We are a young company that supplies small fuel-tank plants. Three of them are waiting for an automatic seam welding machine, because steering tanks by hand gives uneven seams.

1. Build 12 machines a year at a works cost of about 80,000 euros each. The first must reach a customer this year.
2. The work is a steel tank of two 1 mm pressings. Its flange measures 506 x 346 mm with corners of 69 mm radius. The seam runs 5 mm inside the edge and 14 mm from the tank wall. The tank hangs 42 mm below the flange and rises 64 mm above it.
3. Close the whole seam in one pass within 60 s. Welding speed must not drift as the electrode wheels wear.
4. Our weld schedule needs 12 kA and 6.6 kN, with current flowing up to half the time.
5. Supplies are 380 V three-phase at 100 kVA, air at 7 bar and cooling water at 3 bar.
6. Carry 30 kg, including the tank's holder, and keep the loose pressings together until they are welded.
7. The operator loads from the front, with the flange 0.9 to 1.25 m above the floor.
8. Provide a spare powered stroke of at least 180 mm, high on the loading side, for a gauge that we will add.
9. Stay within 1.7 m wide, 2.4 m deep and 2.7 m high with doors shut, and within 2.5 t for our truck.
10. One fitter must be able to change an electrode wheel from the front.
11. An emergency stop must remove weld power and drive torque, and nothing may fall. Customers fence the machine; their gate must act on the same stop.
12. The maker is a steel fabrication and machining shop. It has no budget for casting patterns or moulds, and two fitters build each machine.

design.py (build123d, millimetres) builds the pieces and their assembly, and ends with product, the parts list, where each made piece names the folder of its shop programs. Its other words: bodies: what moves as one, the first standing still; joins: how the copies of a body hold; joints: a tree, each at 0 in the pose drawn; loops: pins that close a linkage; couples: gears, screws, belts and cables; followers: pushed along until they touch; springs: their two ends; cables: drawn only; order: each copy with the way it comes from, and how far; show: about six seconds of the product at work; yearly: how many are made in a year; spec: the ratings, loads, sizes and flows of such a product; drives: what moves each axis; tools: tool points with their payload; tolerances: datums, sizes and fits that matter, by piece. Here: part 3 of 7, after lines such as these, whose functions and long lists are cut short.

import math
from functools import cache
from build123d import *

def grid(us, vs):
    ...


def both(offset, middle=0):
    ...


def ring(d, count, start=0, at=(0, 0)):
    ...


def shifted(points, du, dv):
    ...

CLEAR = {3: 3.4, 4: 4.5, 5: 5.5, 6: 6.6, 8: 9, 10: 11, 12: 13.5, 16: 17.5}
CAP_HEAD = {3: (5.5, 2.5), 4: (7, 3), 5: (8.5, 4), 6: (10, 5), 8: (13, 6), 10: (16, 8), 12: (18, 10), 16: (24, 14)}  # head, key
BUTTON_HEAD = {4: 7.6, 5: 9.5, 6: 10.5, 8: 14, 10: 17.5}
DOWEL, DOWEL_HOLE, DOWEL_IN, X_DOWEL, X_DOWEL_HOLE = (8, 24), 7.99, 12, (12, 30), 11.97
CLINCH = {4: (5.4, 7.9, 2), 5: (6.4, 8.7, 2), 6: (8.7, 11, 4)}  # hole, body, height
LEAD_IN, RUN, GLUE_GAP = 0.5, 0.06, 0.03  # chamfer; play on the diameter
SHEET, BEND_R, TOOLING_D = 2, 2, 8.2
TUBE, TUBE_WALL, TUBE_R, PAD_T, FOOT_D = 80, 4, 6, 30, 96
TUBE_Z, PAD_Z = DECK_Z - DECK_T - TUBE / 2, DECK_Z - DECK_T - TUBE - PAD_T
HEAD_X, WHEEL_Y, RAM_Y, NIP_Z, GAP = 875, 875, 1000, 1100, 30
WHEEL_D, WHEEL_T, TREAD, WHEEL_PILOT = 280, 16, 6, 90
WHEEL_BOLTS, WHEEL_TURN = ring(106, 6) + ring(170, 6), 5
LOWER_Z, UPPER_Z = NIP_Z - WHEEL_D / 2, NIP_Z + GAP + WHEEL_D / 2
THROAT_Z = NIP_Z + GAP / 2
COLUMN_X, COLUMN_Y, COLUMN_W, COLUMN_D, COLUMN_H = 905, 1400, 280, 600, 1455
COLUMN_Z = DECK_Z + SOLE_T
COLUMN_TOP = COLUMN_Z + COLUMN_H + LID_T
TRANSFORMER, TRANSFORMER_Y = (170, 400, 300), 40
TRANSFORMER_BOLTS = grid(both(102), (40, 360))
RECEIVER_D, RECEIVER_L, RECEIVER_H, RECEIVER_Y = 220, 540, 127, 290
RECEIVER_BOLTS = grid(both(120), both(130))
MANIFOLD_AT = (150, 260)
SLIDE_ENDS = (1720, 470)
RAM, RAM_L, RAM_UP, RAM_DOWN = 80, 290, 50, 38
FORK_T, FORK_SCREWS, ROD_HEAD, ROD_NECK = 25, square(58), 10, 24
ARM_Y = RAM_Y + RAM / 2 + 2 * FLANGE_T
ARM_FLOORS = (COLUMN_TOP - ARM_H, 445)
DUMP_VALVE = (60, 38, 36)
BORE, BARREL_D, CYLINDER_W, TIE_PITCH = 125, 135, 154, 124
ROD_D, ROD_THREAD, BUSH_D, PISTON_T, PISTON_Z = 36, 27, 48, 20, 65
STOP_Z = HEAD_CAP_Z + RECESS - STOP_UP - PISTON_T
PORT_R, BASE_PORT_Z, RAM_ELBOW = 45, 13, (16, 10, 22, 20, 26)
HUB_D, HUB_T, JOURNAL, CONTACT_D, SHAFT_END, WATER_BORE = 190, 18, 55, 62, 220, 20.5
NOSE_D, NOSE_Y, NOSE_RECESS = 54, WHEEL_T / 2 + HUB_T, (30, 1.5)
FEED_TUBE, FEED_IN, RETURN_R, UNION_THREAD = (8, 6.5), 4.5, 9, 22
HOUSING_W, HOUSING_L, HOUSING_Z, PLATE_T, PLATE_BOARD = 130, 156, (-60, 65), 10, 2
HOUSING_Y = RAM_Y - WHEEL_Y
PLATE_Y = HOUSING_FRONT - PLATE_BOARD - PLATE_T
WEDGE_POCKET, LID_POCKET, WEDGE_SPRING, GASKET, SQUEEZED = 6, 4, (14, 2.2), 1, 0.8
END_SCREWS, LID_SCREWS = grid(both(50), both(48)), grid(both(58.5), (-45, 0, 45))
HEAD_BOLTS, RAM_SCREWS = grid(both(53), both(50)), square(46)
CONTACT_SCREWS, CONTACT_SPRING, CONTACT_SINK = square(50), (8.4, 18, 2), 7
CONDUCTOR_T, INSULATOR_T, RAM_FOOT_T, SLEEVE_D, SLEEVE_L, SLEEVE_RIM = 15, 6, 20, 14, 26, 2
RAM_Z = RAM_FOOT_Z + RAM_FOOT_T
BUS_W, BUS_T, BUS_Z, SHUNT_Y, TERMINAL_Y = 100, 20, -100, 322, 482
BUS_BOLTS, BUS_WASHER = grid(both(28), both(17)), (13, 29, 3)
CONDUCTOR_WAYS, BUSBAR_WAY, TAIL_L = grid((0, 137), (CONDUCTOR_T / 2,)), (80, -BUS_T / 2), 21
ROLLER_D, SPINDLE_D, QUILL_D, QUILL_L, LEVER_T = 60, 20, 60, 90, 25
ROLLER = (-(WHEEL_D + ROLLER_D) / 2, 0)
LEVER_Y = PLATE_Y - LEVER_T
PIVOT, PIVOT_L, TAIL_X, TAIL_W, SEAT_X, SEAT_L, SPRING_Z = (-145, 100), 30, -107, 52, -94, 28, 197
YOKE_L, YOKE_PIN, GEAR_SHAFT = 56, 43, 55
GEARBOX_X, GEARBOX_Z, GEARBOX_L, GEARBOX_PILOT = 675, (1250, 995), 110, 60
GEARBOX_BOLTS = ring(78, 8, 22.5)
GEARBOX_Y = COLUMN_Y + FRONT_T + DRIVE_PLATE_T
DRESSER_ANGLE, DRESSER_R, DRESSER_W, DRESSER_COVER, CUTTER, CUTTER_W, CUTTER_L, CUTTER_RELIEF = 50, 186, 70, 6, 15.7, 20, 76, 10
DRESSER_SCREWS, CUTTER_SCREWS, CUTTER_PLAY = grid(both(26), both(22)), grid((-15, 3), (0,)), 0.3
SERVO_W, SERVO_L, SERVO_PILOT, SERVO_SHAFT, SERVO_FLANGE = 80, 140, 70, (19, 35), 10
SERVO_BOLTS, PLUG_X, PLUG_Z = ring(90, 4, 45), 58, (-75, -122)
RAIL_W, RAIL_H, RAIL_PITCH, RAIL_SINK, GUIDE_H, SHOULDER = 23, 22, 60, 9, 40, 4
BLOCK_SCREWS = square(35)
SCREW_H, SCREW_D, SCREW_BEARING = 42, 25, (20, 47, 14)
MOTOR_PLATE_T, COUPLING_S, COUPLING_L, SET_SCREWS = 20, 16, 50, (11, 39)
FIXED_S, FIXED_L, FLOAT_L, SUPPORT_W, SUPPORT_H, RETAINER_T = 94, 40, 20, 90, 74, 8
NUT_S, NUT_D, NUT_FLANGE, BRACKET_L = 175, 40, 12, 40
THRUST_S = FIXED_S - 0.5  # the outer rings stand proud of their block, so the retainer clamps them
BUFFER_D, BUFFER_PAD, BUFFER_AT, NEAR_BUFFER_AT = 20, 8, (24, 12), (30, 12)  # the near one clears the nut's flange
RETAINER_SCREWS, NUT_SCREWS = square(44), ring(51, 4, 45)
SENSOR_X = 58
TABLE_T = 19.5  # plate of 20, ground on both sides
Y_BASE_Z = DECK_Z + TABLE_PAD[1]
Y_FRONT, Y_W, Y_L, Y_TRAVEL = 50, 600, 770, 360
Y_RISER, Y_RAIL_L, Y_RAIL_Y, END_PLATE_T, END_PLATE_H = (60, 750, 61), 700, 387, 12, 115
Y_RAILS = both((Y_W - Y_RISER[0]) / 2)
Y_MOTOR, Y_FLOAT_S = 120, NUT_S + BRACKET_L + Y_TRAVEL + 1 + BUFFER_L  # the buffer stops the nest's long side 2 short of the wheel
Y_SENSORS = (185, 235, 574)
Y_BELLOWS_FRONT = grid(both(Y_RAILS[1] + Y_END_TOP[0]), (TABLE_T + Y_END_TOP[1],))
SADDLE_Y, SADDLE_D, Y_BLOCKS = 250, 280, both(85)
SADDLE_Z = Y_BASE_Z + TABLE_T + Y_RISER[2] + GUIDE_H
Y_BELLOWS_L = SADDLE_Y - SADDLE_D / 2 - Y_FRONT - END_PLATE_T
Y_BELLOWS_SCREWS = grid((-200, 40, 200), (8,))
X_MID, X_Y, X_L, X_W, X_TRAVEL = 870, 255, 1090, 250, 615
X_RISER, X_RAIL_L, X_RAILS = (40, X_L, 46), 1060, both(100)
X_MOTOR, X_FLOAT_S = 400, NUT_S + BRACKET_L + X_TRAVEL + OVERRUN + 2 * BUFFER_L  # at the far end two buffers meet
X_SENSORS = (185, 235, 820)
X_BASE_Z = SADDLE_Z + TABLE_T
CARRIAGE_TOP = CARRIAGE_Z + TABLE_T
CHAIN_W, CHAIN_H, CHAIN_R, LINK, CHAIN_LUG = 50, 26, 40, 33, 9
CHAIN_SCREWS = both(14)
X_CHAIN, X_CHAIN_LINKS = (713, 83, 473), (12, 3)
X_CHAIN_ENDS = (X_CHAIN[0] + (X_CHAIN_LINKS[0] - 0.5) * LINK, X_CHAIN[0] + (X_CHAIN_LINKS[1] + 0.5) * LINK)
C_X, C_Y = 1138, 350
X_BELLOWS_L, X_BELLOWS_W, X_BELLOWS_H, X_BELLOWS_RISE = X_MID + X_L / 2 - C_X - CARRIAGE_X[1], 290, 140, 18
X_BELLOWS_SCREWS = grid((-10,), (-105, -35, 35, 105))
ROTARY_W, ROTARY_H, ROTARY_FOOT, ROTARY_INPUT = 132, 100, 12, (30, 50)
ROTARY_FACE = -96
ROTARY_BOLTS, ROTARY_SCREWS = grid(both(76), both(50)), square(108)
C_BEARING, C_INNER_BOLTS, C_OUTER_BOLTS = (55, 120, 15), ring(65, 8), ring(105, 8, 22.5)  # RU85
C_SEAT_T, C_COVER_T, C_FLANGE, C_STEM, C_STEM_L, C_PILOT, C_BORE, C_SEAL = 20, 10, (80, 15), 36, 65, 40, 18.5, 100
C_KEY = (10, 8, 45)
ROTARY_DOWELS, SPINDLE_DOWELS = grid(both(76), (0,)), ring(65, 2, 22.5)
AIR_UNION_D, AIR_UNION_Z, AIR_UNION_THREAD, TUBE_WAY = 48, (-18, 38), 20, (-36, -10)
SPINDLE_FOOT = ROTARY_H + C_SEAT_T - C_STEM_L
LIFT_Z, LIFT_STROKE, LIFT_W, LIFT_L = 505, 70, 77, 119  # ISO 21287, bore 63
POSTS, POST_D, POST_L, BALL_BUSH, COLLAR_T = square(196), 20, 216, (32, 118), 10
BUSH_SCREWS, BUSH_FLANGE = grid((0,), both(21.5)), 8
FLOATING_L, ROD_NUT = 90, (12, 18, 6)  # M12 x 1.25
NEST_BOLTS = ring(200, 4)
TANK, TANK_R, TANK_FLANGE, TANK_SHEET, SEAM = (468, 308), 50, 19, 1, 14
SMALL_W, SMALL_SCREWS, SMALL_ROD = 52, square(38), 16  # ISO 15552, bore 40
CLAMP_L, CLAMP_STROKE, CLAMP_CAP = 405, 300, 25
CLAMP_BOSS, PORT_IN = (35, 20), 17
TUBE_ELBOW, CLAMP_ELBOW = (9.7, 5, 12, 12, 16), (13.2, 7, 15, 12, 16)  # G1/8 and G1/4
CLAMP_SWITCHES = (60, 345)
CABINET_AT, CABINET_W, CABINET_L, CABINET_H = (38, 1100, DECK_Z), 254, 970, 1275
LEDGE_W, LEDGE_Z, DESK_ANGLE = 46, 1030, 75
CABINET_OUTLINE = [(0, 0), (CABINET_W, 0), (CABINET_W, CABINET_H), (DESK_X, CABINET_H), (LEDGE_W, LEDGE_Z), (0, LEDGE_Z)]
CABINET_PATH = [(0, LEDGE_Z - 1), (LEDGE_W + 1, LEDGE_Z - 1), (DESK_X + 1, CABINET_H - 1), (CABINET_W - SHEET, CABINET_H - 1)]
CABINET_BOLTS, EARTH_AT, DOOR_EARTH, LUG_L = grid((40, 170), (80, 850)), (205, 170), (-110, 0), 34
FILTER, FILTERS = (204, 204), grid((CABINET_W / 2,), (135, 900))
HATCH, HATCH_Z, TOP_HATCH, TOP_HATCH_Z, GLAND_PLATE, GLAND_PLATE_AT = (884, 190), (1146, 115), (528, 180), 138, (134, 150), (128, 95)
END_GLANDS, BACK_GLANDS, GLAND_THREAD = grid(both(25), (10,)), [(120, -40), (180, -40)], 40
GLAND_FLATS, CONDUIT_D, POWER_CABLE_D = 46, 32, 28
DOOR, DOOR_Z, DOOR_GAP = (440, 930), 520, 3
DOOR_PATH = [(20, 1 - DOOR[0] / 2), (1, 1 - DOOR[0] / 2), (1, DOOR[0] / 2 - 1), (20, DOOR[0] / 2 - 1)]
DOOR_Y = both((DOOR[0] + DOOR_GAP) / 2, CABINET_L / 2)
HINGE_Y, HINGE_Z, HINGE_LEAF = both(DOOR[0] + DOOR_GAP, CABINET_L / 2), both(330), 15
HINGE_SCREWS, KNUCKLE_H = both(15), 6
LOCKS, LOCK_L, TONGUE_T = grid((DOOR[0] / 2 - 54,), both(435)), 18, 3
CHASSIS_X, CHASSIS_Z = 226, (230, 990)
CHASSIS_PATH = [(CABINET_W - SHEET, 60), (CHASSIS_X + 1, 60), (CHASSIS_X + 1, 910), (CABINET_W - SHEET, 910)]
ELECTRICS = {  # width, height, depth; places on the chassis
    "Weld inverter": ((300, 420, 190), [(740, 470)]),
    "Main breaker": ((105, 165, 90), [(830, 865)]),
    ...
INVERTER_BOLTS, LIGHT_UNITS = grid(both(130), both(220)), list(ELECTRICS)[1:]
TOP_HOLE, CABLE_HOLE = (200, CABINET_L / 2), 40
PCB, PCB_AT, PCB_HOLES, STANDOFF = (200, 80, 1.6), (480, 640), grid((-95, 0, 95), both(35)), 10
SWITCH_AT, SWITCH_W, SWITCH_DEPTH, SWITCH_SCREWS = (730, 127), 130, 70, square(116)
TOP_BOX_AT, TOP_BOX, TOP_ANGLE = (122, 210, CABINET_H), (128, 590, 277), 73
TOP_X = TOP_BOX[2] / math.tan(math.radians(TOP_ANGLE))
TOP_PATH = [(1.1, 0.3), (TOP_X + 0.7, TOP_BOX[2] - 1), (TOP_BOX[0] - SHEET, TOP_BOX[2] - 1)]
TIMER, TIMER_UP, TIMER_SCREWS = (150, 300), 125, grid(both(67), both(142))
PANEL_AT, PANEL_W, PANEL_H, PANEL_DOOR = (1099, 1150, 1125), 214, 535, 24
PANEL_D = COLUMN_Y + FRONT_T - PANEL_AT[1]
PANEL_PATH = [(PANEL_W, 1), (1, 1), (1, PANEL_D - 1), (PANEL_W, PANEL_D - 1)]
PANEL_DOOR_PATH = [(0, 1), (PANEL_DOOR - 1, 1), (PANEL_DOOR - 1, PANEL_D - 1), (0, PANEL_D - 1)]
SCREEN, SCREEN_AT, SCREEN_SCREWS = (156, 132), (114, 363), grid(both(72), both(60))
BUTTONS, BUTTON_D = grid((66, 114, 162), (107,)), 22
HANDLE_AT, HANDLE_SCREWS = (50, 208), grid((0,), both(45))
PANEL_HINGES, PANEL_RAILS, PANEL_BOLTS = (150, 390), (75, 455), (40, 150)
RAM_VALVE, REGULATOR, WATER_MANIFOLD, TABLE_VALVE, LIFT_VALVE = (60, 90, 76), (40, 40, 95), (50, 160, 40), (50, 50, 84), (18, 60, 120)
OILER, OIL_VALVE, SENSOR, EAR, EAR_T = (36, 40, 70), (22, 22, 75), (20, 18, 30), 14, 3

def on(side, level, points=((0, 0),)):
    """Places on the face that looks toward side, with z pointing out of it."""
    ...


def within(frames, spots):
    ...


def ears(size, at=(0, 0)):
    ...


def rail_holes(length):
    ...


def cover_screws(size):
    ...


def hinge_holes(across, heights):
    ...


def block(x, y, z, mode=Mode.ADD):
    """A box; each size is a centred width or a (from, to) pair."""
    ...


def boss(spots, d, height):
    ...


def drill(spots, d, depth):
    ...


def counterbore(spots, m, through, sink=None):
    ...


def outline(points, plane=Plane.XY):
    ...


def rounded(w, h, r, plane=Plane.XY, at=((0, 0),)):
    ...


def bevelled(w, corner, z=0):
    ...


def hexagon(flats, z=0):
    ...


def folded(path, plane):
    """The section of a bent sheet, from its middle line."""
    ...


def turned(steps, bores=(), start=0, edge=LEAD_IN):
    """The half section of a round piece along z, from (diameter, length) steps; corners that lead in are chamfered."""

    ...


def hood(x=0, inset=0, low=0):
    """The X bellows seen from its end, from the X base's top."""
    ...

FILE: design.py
# Cabinet, top box and operator box


def cover_opening(side, level, size, at):
    """A window behind a screwed cover, with holes for the cover's nuts."""
    plane = Plane.YZ.offset(level) if "X" in side else Plane.XZ.offset(-level)
    extrude(rounded(size[0] - 34, size[1] - 34, 6, plane, [at]), SHEET, both=True, mode=Mode.SUBTRACT)
    drill(on(side, level, shifted(cover_screws(size), *at)), CLINCH[4][0], SHEET)


def make_cabinet_end(glands=False):
    with BuildPart() as end:
        extrude(outline(CABINET_OUTLINE, Plane.XZ), -SHEET)
        if glands:
            cover_opening("-Y", 0, GLAND_PLATE, GLAND_PLATE_AT)
        else:
            for at in FILTERS:
                cover_opening("-Y", 0, FILTER, at)
    return end.part


def make_cabinet_back():
    with BuildPart() as back:
        block((CABINET_W - SHEET, CABINET_W), (SHEET, CABINET_L - SHEET), (0, CABINET_H))
        for z in HATCH_Z:
            cover_opening("+X", CABINET_W, HATCH, (CABINET_L / 2, z))
    return back.part


def make_cabinet_top():
    with BuildPart() as top:
        extrude(folded(CABINET_PATH, Plane.XZ.offset(-SHEET)), CABINET_L - 2 * SHEET, dir=(0, 1, 0))
        drill(on("+Z", CABINET_H, [TOP_HOLE]), CABLE_HOLE, SHEET)  # cable way to the top box
        extrude(rounded(SWITCH_W - 28, SWITCH_W - 28, 3, Plane(switch_place())), 2 * SHEET, both=True, mode=Mode.SUBTRACT)
        drill(within([switch_place()], on("+Z", 1, SWITCH_SCREWS)), CLINCH[4][0], 2 * SHEET)
    return top.part


def make_cabinet_floor():
    with BuildPart() as floor:
        block((SHEET, CABINET_W - SHEET), (SHEET, CABINET_L - SHEET), (0, 2 * SHEET))
        drill(on("-Z", 0, [*CABINET_BOLTS, EARTH_AT]), CLEAR[8], 2 * SHEET)
    return floor.part


def make_door_frame():
    with BuildPart() as frame:
        block((0, SHEET), (SHEET, CABINET_L - SHEET), (0, LEDGE_Z - SHEET))
        block((0, SHEET), both(DOOR[0] + 1.5 * DOOR_GAP, CABINET_L / 2), both(DOOR[1] / 2 + DOOR_GAP, DOOR_Z), Mode.SUBTRACT)
        drill(on("-X", 0, shifted(hinge_holes((HINGE_Y[0] - HINGE_LEAF, HINGE_Y[1] + HINGE_LEAF), HINGE_Z), 0, DOOR_Z)), CLINCH[4][0], SHEET)
    return frame.part


@cache
def make_cabinet_door():
    with BuildPart() as door:
        extrude(folded(DOOR_PATH, Plane.XY), DOOR[1] / 2, both=True)
        drill(on("-X", 0, hinge_holes((HINGE_Y[0] + HINGE_LEAF - DOOR_Y[0],), HINGE_Z)), CLINCH[4][0], SHEET)
        drill(on("-X", 0, [DOOR_EARTH]), 6, SHEET)
        drill(on("-X", 0, LOCKS), BUTTON_D + 0.3, SHEET)
    return door.part


def make_chassis():
    with BuildPart() as chassis:
        extrude(folded(CHASSIS_PATH, Plane.XY.offset(CHASSIS_Z[0])), CHASSIS_Z[1] - CHASSIS_Z[0], dir=(0, 0, 1))
        drill(on("-X", CHASSIS_X, [p for size, places in map(ELECTRICS.get, LIGHT_UNITS) for at in places for p in ears(size, at)]), CLINCH[4][0], SHEET)
        drill(on("-X", CHASSIS_X, shifted(INVERTER_BOLTS, *ELECTRICS["Weld inverter"][1][0])), CLINCH[6][0], SHEET)
        drill(on("-X", CHASSIS_X, shifted(PCB_HOLES, *PCB_AT)), 4.2, SHEET)
    return chassis.part


def make_cover(size, glands=()):
    with BuildPart() as cover:
        extrude(rounded(*size, 3), SHEET)
        drill(on("-Z", 0, cover_screws(size)), CLEAR[4], SHEET)
        if glands:
            drill(on("-Z", 0, glands), GLAND_THREAD + 0.5, SHEET)
    return cover.part


@cache
def make_top_box_end():
    w, _, h = TOP_BOX
    with BuildPart() as end:
        extrude(outline([(0, 0), (w, 0), (w, h), (TOP_X, h)], Plane.XZ), -SHEET)
    return end.part


def on_slope(line, y, rise):
    """On the outside of a sloping sheet, from two points of its middle line; x runs up it."""
    foot, top = (Vector(x, y, z) for x, z in line)
    up = (top - foot).normalized()
    out = Vector(-up.Z, 0, up.X)
    return Location(Plane(foot + up * rise + out * SHEET / 2, up, out))


def timer_place():
    return on_slope(TOP_PATH[:2], TOP_BOX[1] / 2, TIMER_UP)


def switch_place():
    return on_slope(CABINET_PATH[1:3], *SWITCH_AT)


def make_top_box_hood():
    with BuildPart() as hood:
        extrude(folded(TOP_PATH, Plane.XZ.offset(-SHEET)), TOP_BOX[1] - 2 * SHEET, dir=(0, 1, 0))
        extrude(rounded(TIMER[0] - 28, TIMER[1] - 28, 3, Plane(timer_place())), 2 * SHEET, both=True, mode=Mode.SUBTRACT)
        drill(within([timer_place()], on("+Z", 1, TIMER_SCREWS)), CLINCH[4][0], 2 * SHEET)
    return hood.part


def make_top_box_back():
    with BuildPart() as back:
        block((-SHEET, 0), TOP_BOX[1] - 2 * SHEET, (0, TOP_BOX[2]))
        cover_opening("+X", 0, TOP_HATCH, (0, TOP_HATCH_Z))
    return back.part


def make_valve_board():
    with BuildPart() as board:
        block(PCB[0], PCB[1], (0, PCB[2]))
        drill(on("-Z", 0, PCB_HOLES), 3.2, PCB[2])
    return board.part


def make_panel_shell():
    with BuildPart() as shell:
        extrude(folded(PANEL_PATH, Plane.XY.offset(SHEET)), PANEL_H - 2 * SHEET, dir=(0, 0, 1))
        extrude(rounded(SCREEN[0] - 22, SCREEN[1] - 22, 2, Plane.XZ, [SCREEN_AT]), -SHEET, mode=Mode.SUBTRACT)
        drill(on("-Y", 0, shifted(SCREEN_SCREWS, *SCREEN_AT)), CLEAR[4], SHEET)
        drill(on("-Y", 0, BUTTONS), BUTTON_D + 0.3, SHEET)
        drill(on("+Y", PANEL_D, grid(PANEL_BOLTS, PANEL_RAILS)), CLINCH[5][0], SHEET)
        drill(on("+Y", PANEL_D, hinge_holes((PANEL_W + DOOR_GAP / 2 - HINGE_LEAF,), PANEL_HINGES)), CLINCH[4][0], SHEET)
        drill(on("+Y", PANEL_D, [(90, PANEL_H / 2)]), GLAND_THREAD + 0.5, SHEET)
    return shell.part


@cache
def make_panel_end(width, stop=False):
    with BuildPart() as end:
        extrude(rounded(width, PANEL_D, BEND_R + SHEET, at=[(width / 2, PANEL_D / 2)]), SHEET)
        if stop:  # the door shuts against this nose
            block((width, width + DOOR_GAP - 0.1), (10, 40), (0, SHEET))
    return end.part


@cache
def make_tab(width):
    with BuildPart() as strip:
        block((0, SHEET), width, 60)
    return strip.part


def make_panel_door():
    with BuildPart() as door:
        extrude(folded(PANEL_DOOR_PATH, Plane.XY.offset(SHEET)), PANEL_H - 2 * SHEET, dir=(0, 0, 1))
        drill(on("+X", PANEL_DOOR, [HANDLE_AT]), BUTTON_D + 0.3, SHEET)
        drill(on("+X", PANEL_DOOR, shifted(HANDLE_SCREWS, *HANDLE_AT)), CLEAR[4], SHEET)
        drill(on("+Y", PANEL_D, hinge_holes((HINGE_LEAF - DOOR_GAP / 2,), PANEL_HINGES)), CLINCH[4][0], SHEET)
    return door.part


# Standard parts


@cache
def make_cap_screw(m, length):
    head, key = CAP_HEAD[m]
    with BuildPart() as screw:
        boss(on("-Z", 0), m, length)
        boss(on("+Z", 0), head, m)
        extrude(hexagon(key, m), -0.55 * m, mode=Mode.SUBTRACT)
    return screw.part


@cache
def make_button_screw(m, length):
    r = BUTTON_HEAD[m] / 2
    with BuildPart() as screw:
        revolve(outline([(0, -length), (m / 2, -length), (m / 2, 0), (r, 0), (0.9 * r, 0.22 * m), (0.45 * m, 0.55 * m), (0, 0.55 * m)], Plane.XZ), Axis.Z)
        extrude(hexagon(0.6 * m, 0.55 * m), -0.35 * m, mode=Mode.SUBTRACT)
    return screw.part


@cache
def make_shoulder_screw(d, length, m, thread):
    with BuildPart() as screw:
        revolve(turned([(m, thread), (d - 0.02, length), (1.5 * d, 0.7 * d)], start=-length - thread, edge=0), Axis.Z)
        extrude(hexagon(d / 2, 0.7 * d), -0.4 * d, mode=Mode.SUBTRACT)
    return screw.part


@cache
def make_set_screw(m, length):
    with BuildPart() as screw:
        boss(on("-Z", 0), m, length)
        extrude(hexagon(m // 2), -min(0.4 * length, 0.7 * m), mode=Mode.SUBTRACT)
    return screw.part


@cache
def make_nut(m, flats, height):
    with BuildPart() as nut:
        extrude(hexagon(flats), height)
        drill(on("-Z", 0), m, height)
    return nut.part


@cache
def make_pin(d, length, start=0):
    with BuildPart() as pin:
        revolve(turned([(d, length)], start=start), Axis.Z)
    return pin.part


@cache
def make_sleeve(bore, d, length):
    with BuildPart() as sleeve:
        revolve(turned([(d, length)], bore, edge=0), Axis.Z)
    return sleeve.part


@cache
def make_race(size, outer):
    bore, d, width = size
    wall = 0.32 * (d - bore)
    with BuildPart() as race:  # the outer ring carries balls and shields, which stand back from the faces
        if outer:
            revolve(turned([(d, width)], [(d - wall, 0.5), (bore + wall + RUN, width - 1), (d - wall, 0.5)], edge=0), Axis.Z)
        else:
            revolve(turned([(bore + wall, width)], bore, edge=0), Axis.Z)
    return race.part


def make_crossed_roller(outer):
    bore, d, width = C_BEARING
    with BuildPart() as race:
        if outer:
            revolve(turned([(d, width)], [(86, 5), (90 + RUN, 5 + RUN), (86, 5 - RUN)], edge=0), Axis.Z)
            counterbore(on("+Z", width, C_OUTER_BOLTS), 5, width)
        else:
            revolve(turned([(84, 5 + RUN / 2), (90, 5), (84, 5 - RUN / 2)], bore, edge=0), Axis.Z)
            drill(on("+Z", width, C_INNER_BOLTS), 5, width)
    return race.part


@cache
def make_o_ring(bore, cord):
    with BuildPart() as seal:
        Torus((bore + cord) / 2, cord / 2)
    return seal.part


def make_key():
    with BuildPart() as key:
        with BuildSketch(Plane.YZ):
            SlotOverall(C_KEY[2], C_KEY[0], rotation=90)
        extrude(amount=C_KEY[1])
    return key.part


@cache
def make_earth_lug(m):
    with BuildPart() as lug:
        extrude(rounded(16, 28, 7, at=[(0, -6)]), SHEET)
        boss(on("-Y", -16, [(0, 4)]), 9, LUG_L - 16)
        drill(on("-Z", 0), m + 0.4, SHEET)
    return lug.part


@cache
def make_clinch_nut(m):
    hole, body, height = CLINCH[m]
    with BuildPart() as nut:
        revolve(turned([(hole, 0.9), (body, height)], m, start=-0.9, edge=0), Axis.Z)
    return nut.part


@cache
def make_grommet(hole, wall):
    with BuildPart() as grommet:
        revolve(turned([(hole + 4, 1.5), (hole, wall), (hole + 4, 1.5)], hole - 3, start=-wall - 1.5), Axis.Z)
    return grommet.part


@cache
def make_foot():
    r = FOOT_D / 2
    with BuildPart() as foot:
        revolve(outline([(0, 8), (r, 8), (r, 14), (r - 6, 22), (18, 40), (10, 40), (10, PAD_Z + 26), (0, PAD_Z + 26)], Plane.XZ), Axis.Z)
        extrude(hexagon(27, 40), 14)
    return foot.part

@cache
def make_servo_stator():
    with BuildPart() as stator:
        extrude(bevelled(SERVO_W, 3), -SERVO_FLANGE)
        extrude(bevelled(SERVO_W, 8, -SERVO_FLANGE), -95)
        drill(on("+Z", -SERVO_FLANGE, ring(100, 4, 45)), 22, 95)  # room for the screws
        extrude(bevelled(SERVO_W - 2, 23, -105), 105 - SERVO_L)  # encoder cap
        boss(on("+Z", 0), SERVO_PILOT - RUN, 3)
        block((-PLUG_X, -30), 28, both(15, PLUG_Z[0]))  # keyed power plug
        block((-PLUG_X, -30), 24, both(12, PLUG_Z[1]))  # keyed encoder plug
        drill(on("+Z", 0, SERVO_BOLTS), CLEAR[6], SERVO_FLANGE)
        drill(on("+Z", 3), SERVO_SHAFT[0] + RUN, 113)
        drill(on("+Z", -20 + RUN), 45, 65 + 2 * RUN)
    return stator.part


@cache
def make_servo_rotor():
    d, length = SERVO_SHAFT
    with BuildPart() as rotor:
        revolve(turned([(d, 23), (44, 65), (d, 20 + length)], start=-108), Axis.Z)
        block(d, (-d, 1.5 - d / 2), (8, length), Mode.SUBTRACT)  # flat
    return rotor.part


@cache
def make_gearbox_case(flanged=False):
    """The output face is at z = 0, the motor's face at -GEARBOX_L."""
    with BuildPart() as case:
        boss(on("-Z", 0), 76 if flanged else 90, GEARBOX_L - 25)
        extrude(bevelled(SERVO_W, 3, -GEARBOX_L), 25)
        boss(on("+Z", 0), GEARBOX_PILOT - RUN, 4)
        if flanged:
            extrude(bevelled(SERVO_W, 3), -SERVO_FLANGE)
            drill(on("+Z", 0, SERVO_BOLTS), CLEAR[6], SERVO_FLANGE)
        else:
            drill(on("+Z", 0, GEARBOX_BOLTS), 6, 14)
        drill(on("-Z", -GEARBOX_L, SERVO_BOLTS), 6, 14)
        drill(on("-Z", -GEARBOX_L), SERVO_PILOT, 4)
        drill(on("+Z", 4), SPINDLE_D + RUN, GEARBOX_L + 4)
        drill(on("+Z", -20 + RUN), 56 + RUN, 40 + 2 * RUN)
        drill(on("+Z", -60), 36 + RUN, GEARBOX_L - 70 + RUN)
    return case.part


@cache
def make_gearbox_carrier(pinned=True):
    with BuildPart() as carrier:
        revolve(turned([(56, 40), (SPINDLE_D, 20 + GEAR_SHAFT)], start=-60), Axis.Z)
        if pinned:
            drill(on("+X", SPINDLE_D / 2, [(0, GEAR_SHAFT + 30 - YOKE_PIN)]), 6, SPINDLE_D)
        else:
            block((0, SPINDLE_D / 2 + 2.5), 6, (18, GEAR_SHAFT - 5))  # key 6 x 6
    return carrier.part


@cache
def make_gearbox_sun():
    d, length = SERVO_SHAFT
    with BuildPart() as sun:
        boss(on("+Z", 10), 36, GEARBOX_L - 70 - RUN)
        drill(on("-Z", 10), d, length - 9)
        block(16, (-12, 1.5 - d / 2), (10, length + 1))  # takes the motor's flat
    return sun.part


def make_hypoid_case():
    with BuildPart() as case:
        extrude(bevelled(ROTARY_W, 3), ROTARY_H)
        block(ROTARY_W + 40, ROTARY_W - 8, (0, ROTARY_FOOT))
        block(both(SERVO_W / 2, ROTARY_INPUT[0]), (ROTARY_FACE, -60), both(SERVO_W / 2, ROTARY_INPUT[1]))
        boss(on("+Z", ROTARY_H), 90 - RUN, 3)
        block((-60, -42), (-ROTARY_W / 2, 3 - ROTARY_W / 2), (25, 92), Mode.SUBTRACT)
        drill(on("-Z", 0), 50 + RUN, ROTARY_H + 3)
        drill(on("+Z", 85 + RUN), 100, 20 + 2 * RUN)
        block(TUBE_WAY, (-ROTARY_W, 10), (0, 24), Mode.SUBTRACT)  # way for the air tubes
        drill(on("-Y", ROTARY_FACE, [ROTARY_INPUT]), GEARBOX_PILOT, 5)
        drill(on("-Y", ROTARY_FACE, [ROTARY_INPUT]), 26.5, 12)
        drill(on("-Y", ROTARY_FACE + 10 - RUN, [ROTARY_INPUT]), 29 + RUN, 64 + 2 * RUN)
        drill(on("-Y", ROTARY_FACE, shifted(SERVO_BOLTS, *ROTARY_INPUT)), 6, 14)
        drill(on("+Z", ROTARY_FOOT, ROTARY_BOLTS), CLEAR[8], ROTARY_FOOT)
        drill(on("+Z", ROTARY_FOOT, ROTARY_DOWELS), DOWEL_HOLE, ROTARY_FOOT)
        drill(on("+Z", ROTARY_H, ROTARY_SCREWS), 6, 14)
        drill(on("+Z", ROTARY_H, C_OUTER_BOLTS), 5, 13)
    return case.part


def make_hypoid_wheel():
    with BuildPart() as wheel:
        revolve(turned([(50, 25), (98, 20), (50, ROTARY_H - 85 + 3)], C_STEM, start=40), Axis.Z)
        block((0, C_STEM / 2 + 3.3), C_KEY[0], (40, ROTARY_H + 3), Mode.SUBTRACT)
    return wheel.part


def make_hypoid_pinion():
    with BuildPart() as pinion:
        boss(on("+Z", 10), 29, 64)
        drill(on("-Z", 10), SPINDLE_D, GEAR_SHAFT - 9)
        block((0, SPINDLE_D / 2 + 2.8), 6, (10, GEAR_SHAFT + 1), Mode.SUBTRACT)
    return pinion.part


def make_air_union_body():  # its port block lies in the reducer's tube way, which keeps it from turning
    low, high = AIR_UNION_Z
    with BuildPart() as body:
        revolve(turned([(AIR_UNION_D, high - low)], start=low, edge=1), Axis.Z)
        block((TUBE_WAY[0] + 0.1, TUBE_WAY[1] - 0.1), (-40, -5), (2, 22))
        drill(on("+Z", high), 20 + RUN, high + 1)
        drill(on("+Z", 26 + RUN), 27, 6 + 2 * RUN)
    return body.part


def make_air_union_rotor():
    with BuildPart() as rotor:
        revolve(turned([(20, 20), (26, 6), (20, SPINDLE_FOOT - 26), (AIR_UNION_THREAD, 10)], edge=0), Axis.Z)
        extrude(hexagon(27, SPINDLE_FOOT), AIR_UNION_Z[1] + 1 - SPINDLE_FOOT)
    return rotor.part


@cache
def make_yoke(end="hub"):
    """A fork of the cardan shaft about its cross; it ends in a pinned hub, the insulating sleeve or the square spline."""
    with BuildPart() as yoke:
        boss(on("+Z", -9), 40, 9 + (210 if end == "sleeve" else YOKE_L))
        block(20 + RUN, 40, (-9, 23), Mode.SUBTRACT)
        for side in (1, -1):
            block(40, (9 * side, 20 * side), (-9, 23), Mode.SUBTRACT)
        drill(on("+X", 20), 10 + RUN, 40)
        if end == "hub":
            drill(on("+Z", YOKE_L), SPINDLE_D, 27)
            drill(on("+X", 20, [(0, YOKE_PIN)]), 6, 40)
        elif end == "sleeve":
            block(20 + RUN, 20 + RUN, (YOKE_L, 210), Mode.SUBTRACT)
        else:
            block(20, 20, (YOKE_L, 210))
    return yoke.part


@cache
def make_cross():
    with BuildPart() as cross:
        Box(20, 20, 16)
        boss(on("+X", -19) + on("+Y", -19), 10, 38)
    return cross.part


@cache
def make_rail(length):
    with BuildPart() as rail:
        block(RAIL_W, length, (0, RAIL_H))
        for side in (1, -1):
            block((side * 8.5, side * RAIL_W), length, (8, 15), Mode.SUBTRACT)
        counterbore(on("+Z", RAIL_H, rail_holes(length)), 6, RAIL_H, RAIL_SINK)
    return rail.part


@cache
def make_guide_block():
    with BuildPart() as runner:
        block(48, 58, (5.5, GUIDE_H))
        block(46, 84, (6, GUIDE_H - 2))  # end caps and wipers
        block(RAIL_W + RUN, 84, (15 - RUN / 2, RAIL_H + RUN / 2), Mode.SUBTRACT)
        block(17 + RUN, 84, (0, 15), Mode.SUBTRACT)
        block(RAIL_W + 1, 84, (0, 8.5), Mode.SUBTRACT)
        drill(on("+Z", GUIDE_H, BLOCK_SCREWS), 6, 9)
    return runner.part


def make_ball_screw(float_s):
    start, shoulder = COUPLING_S + 28, THRUST_S + 2 * SCREW_BEARING[2]
    with BuildPart() as screw:
        revolve(turned([(17, 26), (20, shoulder - start - 26), (28, 10), (SCREW_D, float_s - 7 - shoulder), (20, 16)], start=start), Axis.Z)
        block(17, (-17, -7.5), (start, start + 22), Mode.SUBTRACT)  # flat
    return screw.part


def make_ball_nut():
    with BuildPart() as nut:
        revolve(turned([(62, NUT_FLANGE), (NUT_D - RUN, 58)], SCREW_D + RUN, start=-NUT_FLANGE), Axis.Z)
        drill(on("+Z", 0, NUT_SCREWS), CLEAR[6], NUT_FLANGE)
    return nut.part


@cache
def make_locknut():
    with BuildPart() as nut:
        boss(on("+Z", 0), 28, 10)
        extrude(hexagon(30, 10), 12)
        drill(on("-Z", 0), 20, 22)
    return nut.part


@cache
def make_coupling():
    with BuildPart() as coupling:
        revolve(turned([(40, 19), (37, 12), (40, 19)], [(SERVO_SHAFT[0], 20), (12, 7), (17, COUPLING_L - 27)]), Axis.Z)
        drill(on("-Y", -20, grid((0,), SET_SCREWS)), 6, 20)
    return coupling.part


@cache
def make_buffer(length):
    """A steel stop bolt with a pad bonded to its head."""
    shank = length - BUFFER_PAD - 4
    with BuildPart() as buffer:
        revolve(turned([(5, 8 + shank), (BUFFER_D, 4)], start=-8), Axis.Z)
        extrude(hexagon(17), shank)
        revolve(turned([(BUFFER_D, BUFFER_PAD)], start=length - BUFFER_PAD), Axis.Z)
    return buffer.part


def chain_link(frame):
    for y in both(CHAIN_W / 2 - 2.5):
        with Locations(frame * Pos(0, y, 0)):
            Box(LINK - 2, 5, CHAIN_H)
    for z in both(CHAIN_H / 2 - 1.5):
        with Locations(frame * Pos(0, 0, z)):
            Box(14, CHAIN_W - 2, 3)


def chain_pivots(points):
    boss(on("+Y", CHAIN_W / 2 - 4.5, points) + on("-Y", 4.5 - CHAIN_W / 2, points), CHAIN_H - 1, 4)


def make_chain_loop(links):
    """The bend and the upper run, which hang on the moving end."""
    end = (links - 0.5) * LINK
    with BuildPart() as chain:
        for k in range(links):
            chain_link(Pos((k + 0.5) * LINK, 0, CHAIN_R))
        for k in range(4):
            chain_link(Rot(0, -22.5 - 45 * k, 0) * Pos(0, 0, CHAIN_R - 3.5))
        chain_pivots([(k * LINK, CHAIN_R) for k in range(links)] + ring(2 * CHAIN_R, 8, 135)[:3])
        block((0, LINK), CHAIN_W, (-2 * CHAIN_R, 0), Mode.SUBTRACT)
        top = CHAIN_R + CHAIN_H / 2
        block(both(LINK / 2 - 1, end), CHAIN_W, (top - 3, top + CHAIN_LUG))
        drill(on("+Z", top + CHAIN_LUG, grid((end,), CHAIN_SCREWS)), 5, CHAIN_LUG + 3)
    return chain.part


def make_chain_run(links):
    """The lying run, from the bend to the fixed end."""
    with BuildPart() as chain:
        for k in range(links):
            chain_link(Pos((k + 0.5) * LINK - 1, 0, 0))
        chain_pivots([(k * LINK - 1, 0) for k in range(1, links)])
        block((links * LINK - 6, (links + 1) * LINK), CHAIN_W, (-CHAIN_H / 2, 2 - CHAIN_H / 2))
        drill(on("-Z", -CHAIN_H / 2, grid(((links + 0.5) * LINK,), CHAIN_SCREWS)), CLEAR[5], 2)
    return chain.part


def make_x_bellows():
    folds, top = 10, CARRIAGE_TOP - X_BASE_Z - TABLE_T
    step = X_BELLOWS_L / (2 * folds + 1)
    with BuildPart() as bellows:
        for k in range(2 * folds + 1):
            extrude(hood(k * step, 5 * (k % 2), 8), step)
        block((0, X_BELLOWS_L), X_W + 14, (0, top), Mode.SUBTRACT)
        block((-20, 0), X_W, (top, top + 2))
        drill(on("-Z", top, X_BELLOWS_SCREWS), CLEAR[5], 2)
        drill(on("+X", X_BELLOWS_L, grid(X_RAILS, (X_BELLOWS_H - 18,))), 5, 9)
    return bellows.part


def make_y_bellows():
    folds, top = 3, SADDLE_Z + TABLE_T - Y_BASE_Z
    step = Y_BELLOWS_L / (2 * folds + 1)
    with BuildPart() as bellows:
        for k in range(2 * folds + 1):
            block(Y_W - 4 - 10 * (k % 2), (k * step, (k + 1) * step), (top - 34, top - 1 - 6 * (k % 2)))
        for x, _ in Y_BELLOWS_SCREWS:
            block(both(40, x), (Y_BELLOWS_L - 2, Y_BELLOWS_L), (top - 2, top))
            block(both(40, x), (Y_BELLOWS_L - 2, Y_BELLOWS_L + 14), (top, top + 2))
        drill(on("-Z", top, shifted(Y_BELLOWS_SCREWS, 0, Y_BELLOWS_L)), CLEAR[5], 2)
        drill(on("-Y", 0, Y_BELLOWS_FRONT), 5, 9)
    return bellows.part


def ports(w, length):
    return on("+X", w / 2, [(0, -PORT_IN), (0, PORT_IN - length)])


def make_cylinder_body(w, length, bore, screws, thread, start=0, adjuster=False):
    """A profile barrel along -z from its rod end, with switch slots, two ports and tapped corners."""
    with BuildPart() as body:
        extrude(rounded(w, w, 5, Plane.XY.offset(-start)), -length)
        with Locations((0, 0, -start - length / 2)):
            with PolarLocations(w / 2, 4):
                with Locations(*grid((0,), both(w / 6))):
                    Box(5, 4, length, mode=Mode.SUBTRACT)
        drill(on("+Z", -start), SMALL_ROD + RUN, 12)
        drill(on("+Z", -start - 12), bore + RUN, length - 24)
        if screws:
            drill(on("+Z", 0, screws) + on("-Z", -length, screws), thread, 17)
            drill(ports(w, length), TUBE_ELBOW[0], 5.5)
            drill(ports(w, length), 4, w / 2)
        if adjuster:  # the screw that sets where the piston lands, and its nut
            boss(on("-Z", -length), 16, 14)
            extrude(hexagon(24, -length), -8)
    return body.part


def make_cylinder_end(rod_end):
    with BuildPart() as cap:
        extrude(rounded(SMALL_W, SMALL_W, 4), -CLAMP_CAP)
        drill(on("-X", -SMALL_W / 2, [(0, -CLAMP_CAP / 2)]), CLAMP_ELBOW[0], 10)
        if rod_end:
            boss(on("+Z", 0), *CLAMP_BOSS)
            drill(on("-Z", -CLAMP_CAP), SMALL_ROD + RUN, CLAMP_CAP + CLAMP_BOSS[1])
            drill(on("+Z", 0, SMALL_SCREWS), 6, 17)
    return cap.part


def make_clamp_barrel():
    w = SMALL_W - 4
    with BuildPart() as barrel:
        add(make_cylinder_body(w, CLAMP_L - 2 * CLAMP_CAP, 40, (), 0, CLAMP_CAP))
        for z in CLAMP_SWITCHES:  # reed switches
            block((-w / 2 - 7, 1 - w / 2), both(4.5, w / 6), both(15, -z))
    return barrel.part


def make_cylinder_rod(bore, length, stud=0):
    """Rod and piston along -z from the rod's shoulder; it ends in an M12 x 1.25 stud or an M8 hole."""
    with BuildPart() as piston:
        revolve(turned([(bore, 16), (SMALL_ROD, length)], start=-length - 16, edge=0), Axis.Z)
        if stud:
            boss(on("+Z", 0), 12, stud)
        else:
            drill(on("+Z", 0), 8, 16)
    return piston.part


@cache
def make_ball_bush():
    d, length = BALL_BUSH
    with BuildPart() as bush:
        revolve(turned([(d - 0.02, length)], start=-length / 2), Axis.Z)
        extrude(rounded(38, 54, 14), BUSH_FLANGE)
        drill(on("+Z", length / 2), POST_D + 0.03, length)
        drill(on("-Z", 0, BUSH_SCREWS), CLEAR[5], BUSH_FLANGE)
    return bush.part


def make_floating_joint():
    with BuildPart() as joint:
        extrude(hexagon(22), 26)
        revolve(turned([(36, 42), (24, FLOATING_L - 68)], start=26, edge=3), Axis.Z)
        drill(on("-Z", 0), 12, 20)
        drill(on("+Z", FLOATING_L), 10, 20)
    return joint.part


@cache
def make_elbow(thread, length, d, reach, drop):
    """A screwed air fitting that stands out along z and turns toward -x."""
    with BuildPart() as elbow:
        boss(on("-Z", 0), thread, length)
        extrude(hexagon(d + 2), 6)
        boss(on("+Z", 0), d, reach + d / 2)
        fillet(elbow.edges().sort_by(Axis.Z)[-1], d / 4)
        boss(on("-X", 0, [(0, reach - 1)]), d - 3, drop)
        drill(on("+Z", reach), d / 2.5, reach + thread)
        drill(on("-X", -drop, [(0, reach - 1)]), d / 3, drop)
    return elbow.part


def make_check_throttle():  # sets the speed of the weld stroke, and holds the head up when the air is off
    with BuildPart() as valve:
        add(make_elbow(*RAM_ELBOW))
        revolve(turned([(6, 8), (12, 6)], start=30), Axis.Z)
        boss(on("-Y", -9, [(0, 24)]), 8, 9)  # pilot port
    return valve.part


@cache
def make_ram_switch():
    with BuildPart() as switch:
        block((BARREL_D / 2 - TIE_PITCH / math.sqrt(2), 9), 18, 16)
        drill(on("+Z", 8), 12, 16)
    return switch.part


def make_adapter():
    with BuildPart() as swivel:
        revolve(turned([(16, 10), (26, 20)], [(9, 18), (16, 12)], start=-10), Axis.Z)
    return swivel.part


def make_flow_valve():
    with BuildPart() as valve:
        extrude(bevelled(32, 5), 42)
        revolve(turned([(15, 12), (20, 6), (17, 3), (20, 5)], start=42, edge=0), Axis.Z)  # hose nipple and ferrule
        extrude(hexagon(22, 42), 5)
        boss(on("+Y", 16, [(0, 21)]), 16, 14)
        drill(on("-Z", 0), 20, 10)
        drill(on("-Z", 0), 9, 68)
    return valve.part


def make_breather():
    with BuildPart() as breather:
        boss(on("-Z", 0), 8, 7)
        extrude(hexagon(11), 5)
        drill(on("+Z", 5), 3, 12)
    return breather.part


@cache
def make_grease_nipple():
    with BuildPart() as nipple:
        revolve(turned([(6, 5.5), (4.5, 7), (6.5, 3.5)], start=-5.5), Axis.Z)
        extrude(hexagon(7), 3)
    return nipple.part


@cache
def make_hose_tail():
    with BuildPart() as tail:
        revolve(turned([(10, 8), (9, TAIL_L)], start=-8), Axis.Z)
        extrude(hexagon(12), 5)
        drill(on("+Z", TAIL_L), FEED_TUBE[1], TAIL_L + 8)
    return tail.part


@cache
def make_union_rotor():
    reach = SHAFT_END - NOSE_Y + FEED_IN
    with BuildPart() as rotor:
        revolve(turned([(FEED_TUBE[0], reach - 12), (UNION_THREAD, 14), (20, 24), (24, 6), (20, 10)], FEED_TUBE[1], start=-reach, edge=0), Axis.Z)
        extrude(hexagon(27), 8)
    return rotor.part


@cache
def make_union_body():
    with BuildPart() as body:
        revolve(turned([(42, 52)], start=10, edge=2), Axis.Z)
        boss(on("+X", 0, [(0, 35)]) + on("-X", 0, [(0, 35)]), 14, 32)
        drill(on("-Z", 10), 20 + RUN, 33)
        drill(on("-Z", 26 - RUN), 25, 6 + 2 * RUN)
    return body.part


@cache
def make_shunt():
    """A loop of copper foils with its fixed end, pressed and tapped."""
    height, bend = HOUSING_Z[1] - BUS_Z, 53
    with BuildPart() as shunt:
        boss(on("+X", -BUS_W / 2, [(bend, height / 2)]), height - 4, BUS_W)
        drill(on("+X", BUS_W / 2, [(bend, height / 2)]), height - 36, BUS_W)
        block(BUS_W, (-height, bend), (0, height), Mode.SUBTRACT)
        for z in (10, height - 10):
            block(BUS_W, (35, bend), both(8, z))
        block(BUS_W, 70, (0, BUS_T))
        drill(on("-Z", 0, BUS_BOLTS), 12, BUS_T)
    return shunt.part


@cache
def make_shunt_end():
    with BuildPart() as end:
        block(BUS_W, 70, (-BUS_T, 0))
        drill(on("+Z", 0, BUS_BOLTS), 12, BUS_T)
    return end.part


def make_transformer():
    w, length, h = TRANSFORMER
    lug, x, y = UPPER_Z + BUS_Z - BUS_T - THROAT_Z, HEAD_X - COLUMN_X, WHEEL_Y + TERMINAL_Y - COLUMN_Y - TRANSFORMER_Y
    with BuildPart() as unit:
        extrude(rounded(w, h, 8, Plane.XZ), -length)
        block(w + 60, (20, length - 20), (-h / 2, 15 - h / 2))
        drill(on("-Z", -h / 2, TRANSFORMER_BOLTS), 10, 15)
        for side in (1, -1):
            block(both(BUS_W / 2, x), (y - 35, 0), (side * (lug - BUS_T), side * lug))
        drill(on("+Z", lug, shifted(BUS_BOLTS, x, y)), 12, 2 * lug)
        block(110, (length, length + 40), 100)  # primary terminals
    return unit.part


def make_receiver():
    with BuildPart() as vessel:
        boss(on("+Y", -RECEIVER_L / 2, [(0, RECEIVER_H)]), RECEIVER_D, RECEIVER_L)
        fillet(vessel.edges().filter_by(GeomType.CIRCLE), 85)
        for y in {y for _, y in RECEIVER_BOLTS}:
            block(264, both(20, y), (0, 6))
            block(120, both(3, y), (0, 45))
        drill(on("-Z", 0, RECEIVER_BOLTS), CLEAR[8], 6)
        boss(on("+Y", RECEIVER_L / 2 - 60, grid((0,), both(85, RECEIVER_H))), 20, 70)  # drain and relief valve
    return vessel.part


def fixing_ears(size):
    block(min(size[0], 30), size[1] + 2 * EAR, (0, EAR_T))
    drill(on("-Z", 0, ears(size)), CLEAR[4], EAR_T)


@cache
def make_unit(size):
    w, length, h = size
    with BuildPart() as unit:
        extrude(rounded(w, length, 2), 0.85 * h)
        extrude(rounded(w - 2, 0.6 * length, 2), h)  # the terminals lie on the steps
        fixing_ears(size)
    return unit.part


def make_inverter():
    w, length, h = ELECTRICS["Weld inverter"][0]
    with BuildPart() as unit:
        extrude(rounded(w, length, 3), h)
        block(w - 10, length + 40, (0, EAR_T))
        drill(on("-Z", 0, INVERTER_BOLTS), CLEAR[6], EAR_T)
    return unit.part


def make_filter(depth):
    with BuildPart() as unit:
        extrude(rounded(*FILTER, 5), 7)
        extrude(rounded(FILTER[0] - 36, FILTER[1] - 36, 8), -depth)
        extrude(rounded(150, 10, 3, Plane.XY.offset(7), grid((0,), range(-72, 73, 16))), -5, mode=Mode.SUBTRACT)  # louvres over the mat
        drill(on("-Z", 0, cover_screws(FILTER)), CLEAR[4], 7)
    return unit.part


def make_valve_bank(size, count, exhaust=()):
    w, length, h = size
    slot = w / count
    with BuildPart() as bank:
        block(w, length, (0, 0.25 * h))
        for k in range(count):
            x = (k - (count - 1) / 2) * slot
            extrude(rounded(slot - 3, length - 12, 2, at=[(x, 0)]), 0.8 * h)
            boss(on("+Z", 0.8 * h, grid((x,), both(length / 5))), 12, 0.2 * h)
        if exhaust:
            boss(on("-X", -w / 2, exhaust), 11, 20)  # silencer
            boss(on("-X", -w / 2, exhaust), 14, 4)
        fixing_ears(size)
    return bank.part


def make_regulator(size):
    w, length, h = size
    with BuildPart() as unit:
        extrude(rounded(w, length, 3), h / 2)
        revolve(turned([(0.6 * w, h / 4), (0.9 * w, h / 4)], start=h / 2, edge=2), Axis.Z)
        fixing_ears(size)
    return unit.part


def make_service_unit():
    w, length, h = DUMP_VALVE
    middle = -(REGULATOR[0] + w) / 2
    with BuildPart() as unit:
        add(make_regulator(REGULATOR))
        block(both(w / 2, middle), length, (0, h))  # dump valve
        boss(on("+Z", h, [(middle, 0)]), 34, 12)
        block(both(16, middle), 8, (h, h + 30))
        drill(on("+Y", 4, [(middle, h + 21)]), 8, 8)  # for a padlock
    return unit.part


@cache
def make_gland():
    with BuildPart() as gland:
        revolve(turned([(GLAND_THREAD, 12), (GLAND_FLATS - 2, 24)], CONDUIT_D, start=-12, edge=1), Axis.Z)
        extrude(hexagon(GLAND_FLATS), 7)
        drill(on("+Z", 7), CONDUIT_D, 7)
    return gland.part


def make_main_switch():
    with BuildPart() as switch:
        extrude(rounded(SWITCH_W, SWITCH_W, 6), SHEET)
        extrude(rounded(SWITCH_W - 26, SWITCH_W - 26, 6), 7)
        extrude(rounded(SWITCH_W - 30, SWITCH_W - 30, 3), -SWITCH_DEPTH)
        drill(on("-Z", 0, SWITCH_SCREWS), CLEAR[4], SHEET)
        drill(on("+Z", 7), 14 + RUN, 28)
        drill(on("+Z", -14 + RUN), 21, 6 + 2 * RUN)
    return switch.part


def make_switch_handle():
    with BuildPart() as handle:
        revolve(turned([(20, 6), (14, 21 + RUN), (76, 8)], start=-20, edge=0), Axis.Z)
        extrude(rounded(84, 16, 6, Plane.XY.offset(15)), 24)
        drill(on("+Y", 8, [(28, 27)]), 9, 16)  # for a padlock
    return handle.part


@cache
def make_hinge_leaf(side):
    """side is 1 for the door's leaf, with the middle knuckle; -1 for the frame's, with the pin."""
    with BuildPart() as leaf:
        block((side * 5.5, side * (HINGE_LEAF + 6)), 50, (0, 4))
        for start, end in [(-12, 12)] if side > 0 else [(-25, -12.1), (12.1, 25)]:
            block((0, side * 7), (start, end), (1.5, 4))
            boss(on("+Y", start, [(0, KNUCKLE_H)]), 10, end - start)
        if side > 0:
            drill(on("+Y", 25, [(0, KNUCKLE_H)]), 5 + RUN, 50)
        else:
            boss(on("+Y", -25, [(0, KNUCKLE_H)]), 5, 50)
        drill(on("-Z", 0, hinge_holes((side * HINGE_LEAF,), (0,))), CLEAR[4], 4)
    return leaf.part


@cache
def make_button(kind):
    with BuildPart() as button:
        revolve(turned([(BUTTON_D, 40), (28, 6)], start=-40), Axis.Z)
        if kind == "stop":
            revolve(turned([(18, 8), (34, 12)], start=6, edge=3), Axis.Z)
        else:
            extrude(rounded(7, 24, 2, Plane.XY.offset(6)), 14)
    return button.part


@cache
def make_lock_case(handle=False):
    with BuildPart() as case:
        if handle:
            extrude(rounded(26, 118, 8), 9)
            chamfer(case.edges().group_by(Axis.Z)[-1], 2)
            drill(on("-Z", 0, HANDLE_SCREWS), 4, 8)
        else:
            revolve(turned([(28, 4)]), Axis.Z)
        boss(on("-Z", 0), BUTTON_D, LOCK_L - RUN)
        drill(on("-Z", -LOCK_L), 14 + RUN, LOCK_L + 9)
    return case.part


@cache
def make_lock_barrel(handle=False):
    top, end = (9 if handle else 4) + RUN, 0.2 - LOCK_L - TONGUE_T
    with BuildPart() as barrel:
        boss(on("+Z", -LOCK_L), 14, LOCK_L + top)
        block(8, 8, (end, -LOCK_L))
        drill(on("-Z", end), 6, 11)
        if handle:
            extrude(rounded(18, 64, 7, Plane.XY.offset(top), [(0, -23)]), 6)
        else:
            boss(on("+Z", top), 18, 2)
            block(7, 7, (top, top + 8))  # for the key
    return barrel.part


@cache
def make_lock_tongue():
    crank = LOCK_L - SHEET
    with BuildPart() as tongue:
        block(18, (-9, 20), (0, TONGUE_T))
        block(18, (17, 20), (0, crank))
        block(18, (17, 46), (crank, crank + TONGUE_T))
        block(8.1, 8.1, (0, TONGUE_T), Mode.SUBTRACT)
    return tongue.part


def make_display(size, screws, hole, depth):
    with BuildPart() as display:
        extrude(rounded(*size, 4), 7)
        extrude(rounded(size[0] - 34, size[1] - 34, 1, Plane.XY.offset(7)), -1.5, mode=Mode.SUBTRACT)
        extrude(rounded(size[0] - 30, size[1] - 30, 3), -depth)
        drill(on("-Z", 0, screws), hole, 7 if hole > 4 else 6)
    return display.part


def make_tank_shell(rows, up):
    """The work: a drawn shell with its flange; up is 1 where it rises from the flange, -1 where it hangs."""
    rim = rows[0][0] - TANK_SHEET if up > 0 else rows[-1][0]

    def sections(wall):
        return [rounded(TANK[0] - 2 * (i + wall), TANK[1] - 2 * (i + wall), max(TANK_R - i, 20) - wall, Plane.XY.offset(z - up * wall)) for z, i in rows]

    with BuildPart() as shell:
        loft(sections(0), ruled=True)
        extrude(rounded(TANK[0] + 2 * TANK_FLANGE, TANK[1] + 2 * TANK_FLANGE, TANK_R + TANK_FLANGE, Plane.XY.offset(rim)), TANK_SHEET)
        loft(sections(TANK_SHEET), ruled=True, mode=Mode.SUBTRACT)
        if up > 0:
            filler = on("+Z", rows[-1][0] - 14, [(-170, -60)])
            boss(filler, 70, 14)
            drill(on("+Z", rows[-1][0], [(-170, -60)]), 30, 14)
    return shell.part


# Frames of the assemblies
COLUMN = Pos(COLUMN_X, COLUMN_Y, COLUMN_Z)
ARMS = [Pos(HEAD_X, ARM_Y, z) for z in ARM_FLOORS]
ARM_TOP = Pos(HEAD_X, ARM_Y, COLUMN_TOP)
RECEIVER = Pos(COLUMN_X, COLUMN_Y + RECEIVER_Y, COLUMN_TOP)
MANIFOLD = COLUMN * Pos(COLUMN_W / 2, *MANIFOLD_AT) * Location(Plane.YZ)
CYLINDER, JACK = SLIDES = [Pos(HEAD_X, RAM_Y, z) * Rot(0, turn, 0) for z, turn in zip(SLIDE_ENDS, (0, 180))]
PISTONS = [CYLINDER * Pos(0, 0, z) for z in (PISTON_Z, STOP_Z)]
CENTRES = [Pos(HEAD_X, WHEEL_Y, z) for z in (UPPER_Z, LOWER_Z)]
HEADS = [CENTRES[0], CENTRES[1] * Rot(0, 180, 0)]
WHEELS = within(HEADS, [Rot(0, -WHEEL_TURN, 0)])
HUBS = within(WHEELS, on("-Y", WHEEL_T / 2))
PLATE_FIXINGS = within(HEADS, on("-Y", PLATE_Y, END_SCREWS))
HOUSINGS = within(HEADS, [Pos(0, HOUSING_Y, 0)])
CONDUCTORS, BUSBARS = within(HOUSINGS, on("+Z", HOUSING_Z[1])), within(HEADS, [Pos(0, SHUNT_Y, BUS_Z)])
PLATE_SEATS, CONTACT_SEATS = within(PLATE_FIXINGS, on("+Z", SLEEVE_RIM)), within(CONDUCTORS, on("+Z", CONDUCTOR_T - CONTACT_SINK, CONTACT_SCREWS))
FORK = HOUSINGS[0] * Pos(0, 0, RAM_Z + RAM_L - FORK_T)
LIDS = within(HOUSINGS, [Pos(0, 0, HOUSING_Z[0] - SQUEEZED)])
BUS_JOINTS = [within(HEADS, on(side, z, shifted(BUS_BOLTS, 0, y))) for side, z, y in (("+Z", HOUSING_Z[1] + CONDUCTOR_T, SHUNT_Y), ("-Z", BUS_Z - BUS_T, SHUNT_Y), ("+Z", BUS_Z, TERMINAL_Y))]
PIVOTS = [centre * Pos(PIVOT[0], PLATE_Y, up * PIVOT[1]) * Rot(90, 0, 0) for centre, up in zip(CENTRES, (1, -1))]
ROLLERS = within(CENTRES, on("+Y", 0, [ROLLER]))
SEATS = [centre * Pos(0, LEVER_Y + LEVER_T / 2, up * SPRING_Z) for centre, up in zip(CENTRES, (1, -1))]
DRESSERS = [centre * Rot(0, -up * DRESSER_ANGLE, 0) * Pos(DRESSER_R, 0, 0) for centre, up in zip(CENTRES, (1, -1))]
CUTTERS = [dresser * Rot(turn, 0, 0) * Pos(0, 0, CUTTER_PLAY / 2) for dresser, turn in zip(DRESSERS, (0, 180))]
CUTTER_CLAMPS = within(DRESSERS[:1], on("-Z", -DRESSER_W / 2, CUTTER_SCREWS)) + within(DRESSERS[1:], on("+Z", DRESSER_W / 2, CUTTER_SCREWS))
Y_BASE, SADDLE, X_BASE = Pos(HEAD_X, Y_FRONT, Y_BASE_Z), Pos(HEAD_X, SADDLE_Y, SADDLE_Z), Pos(X_MID, X_Y, X_BASE_Z)
Y_RISERS = [Y_BASE * Pos(x, Y_RAIL_Y, TABLE_T) * Rot(0, 0, turn) for x, turn in zip(Y_RAILS, (180, 0))]
X_RISERS = [X_BASE * Pos(0, y, TABLE_T) * Rot(0, 0, turn) for y, turn in zip(X_RAILS, (-90, 90))]
Y_ENDS = [Y_BASE * Pos(x, 0, TABLE_T) for x in Y_RAILS]
X_LEFT, X_RIGHT = X_BASE * Pos(-X_L / 2, X_RAILS[0], TABLE_T), X_BASE * Pos(X_L / 2, 0, TABLE_T)
FEEDS = [Y_BASE * Pos(0, Y_MOTOR, TABLE_T), X_BASE * Pos(X_MOTOR, 0, TABLE_T) * Rot(0, 0, 90)]
SCREWS = within(FEEDS, on("+Y", 0, [(0, SCREW_H)]))
FIXED = within(FEEDS, [Pos(0, FIXED_S + FIXED_L / 2)])
FLOATS = [feed * Pos(0, s + FLOAT_L / 2) for feed, s in zip(FEEDS, (Y_FLOAT_S, X_FLOAT_S))]
SENSORS = [feed * Pos(SENSOR_X, s) for feed, row in zip(FEEDS, (Y_SENSORS, X_SENSORS)) for s in row]
CHAIN_FOOT, CHAIN_ARM = Pos(X_CHAIN_ENDS[1], X_CHAIN[1], X_BASE_Z), Pos(X_CHAIN_ENDS[0], X_CHAIN[1], CARRIAGE_TOP)
TABLE = Pos(C_X, C_Y, CARRIAGE_TOP)
SLEEVES = within(HOUSINGS, on("+Z", RAM_Z, HEAD_BOLTS)) + within([TABLE], on("-Z", LIFT_Z, NEST_BOLTS))
GEARBOXES = on("-Y", GEARBOX_Y, grid((GEARBOX_X,), GEARBOX_Z)) + within([TABLE], on("+Y", ROTARY_FACE, [ROTARY_INPUT]))

SERVOS = within(GEARBOXES, [Pos(0, 0, -GEARBOX_L)]) + SCREWS  # upper wheel, lower wheel, C, Y, X
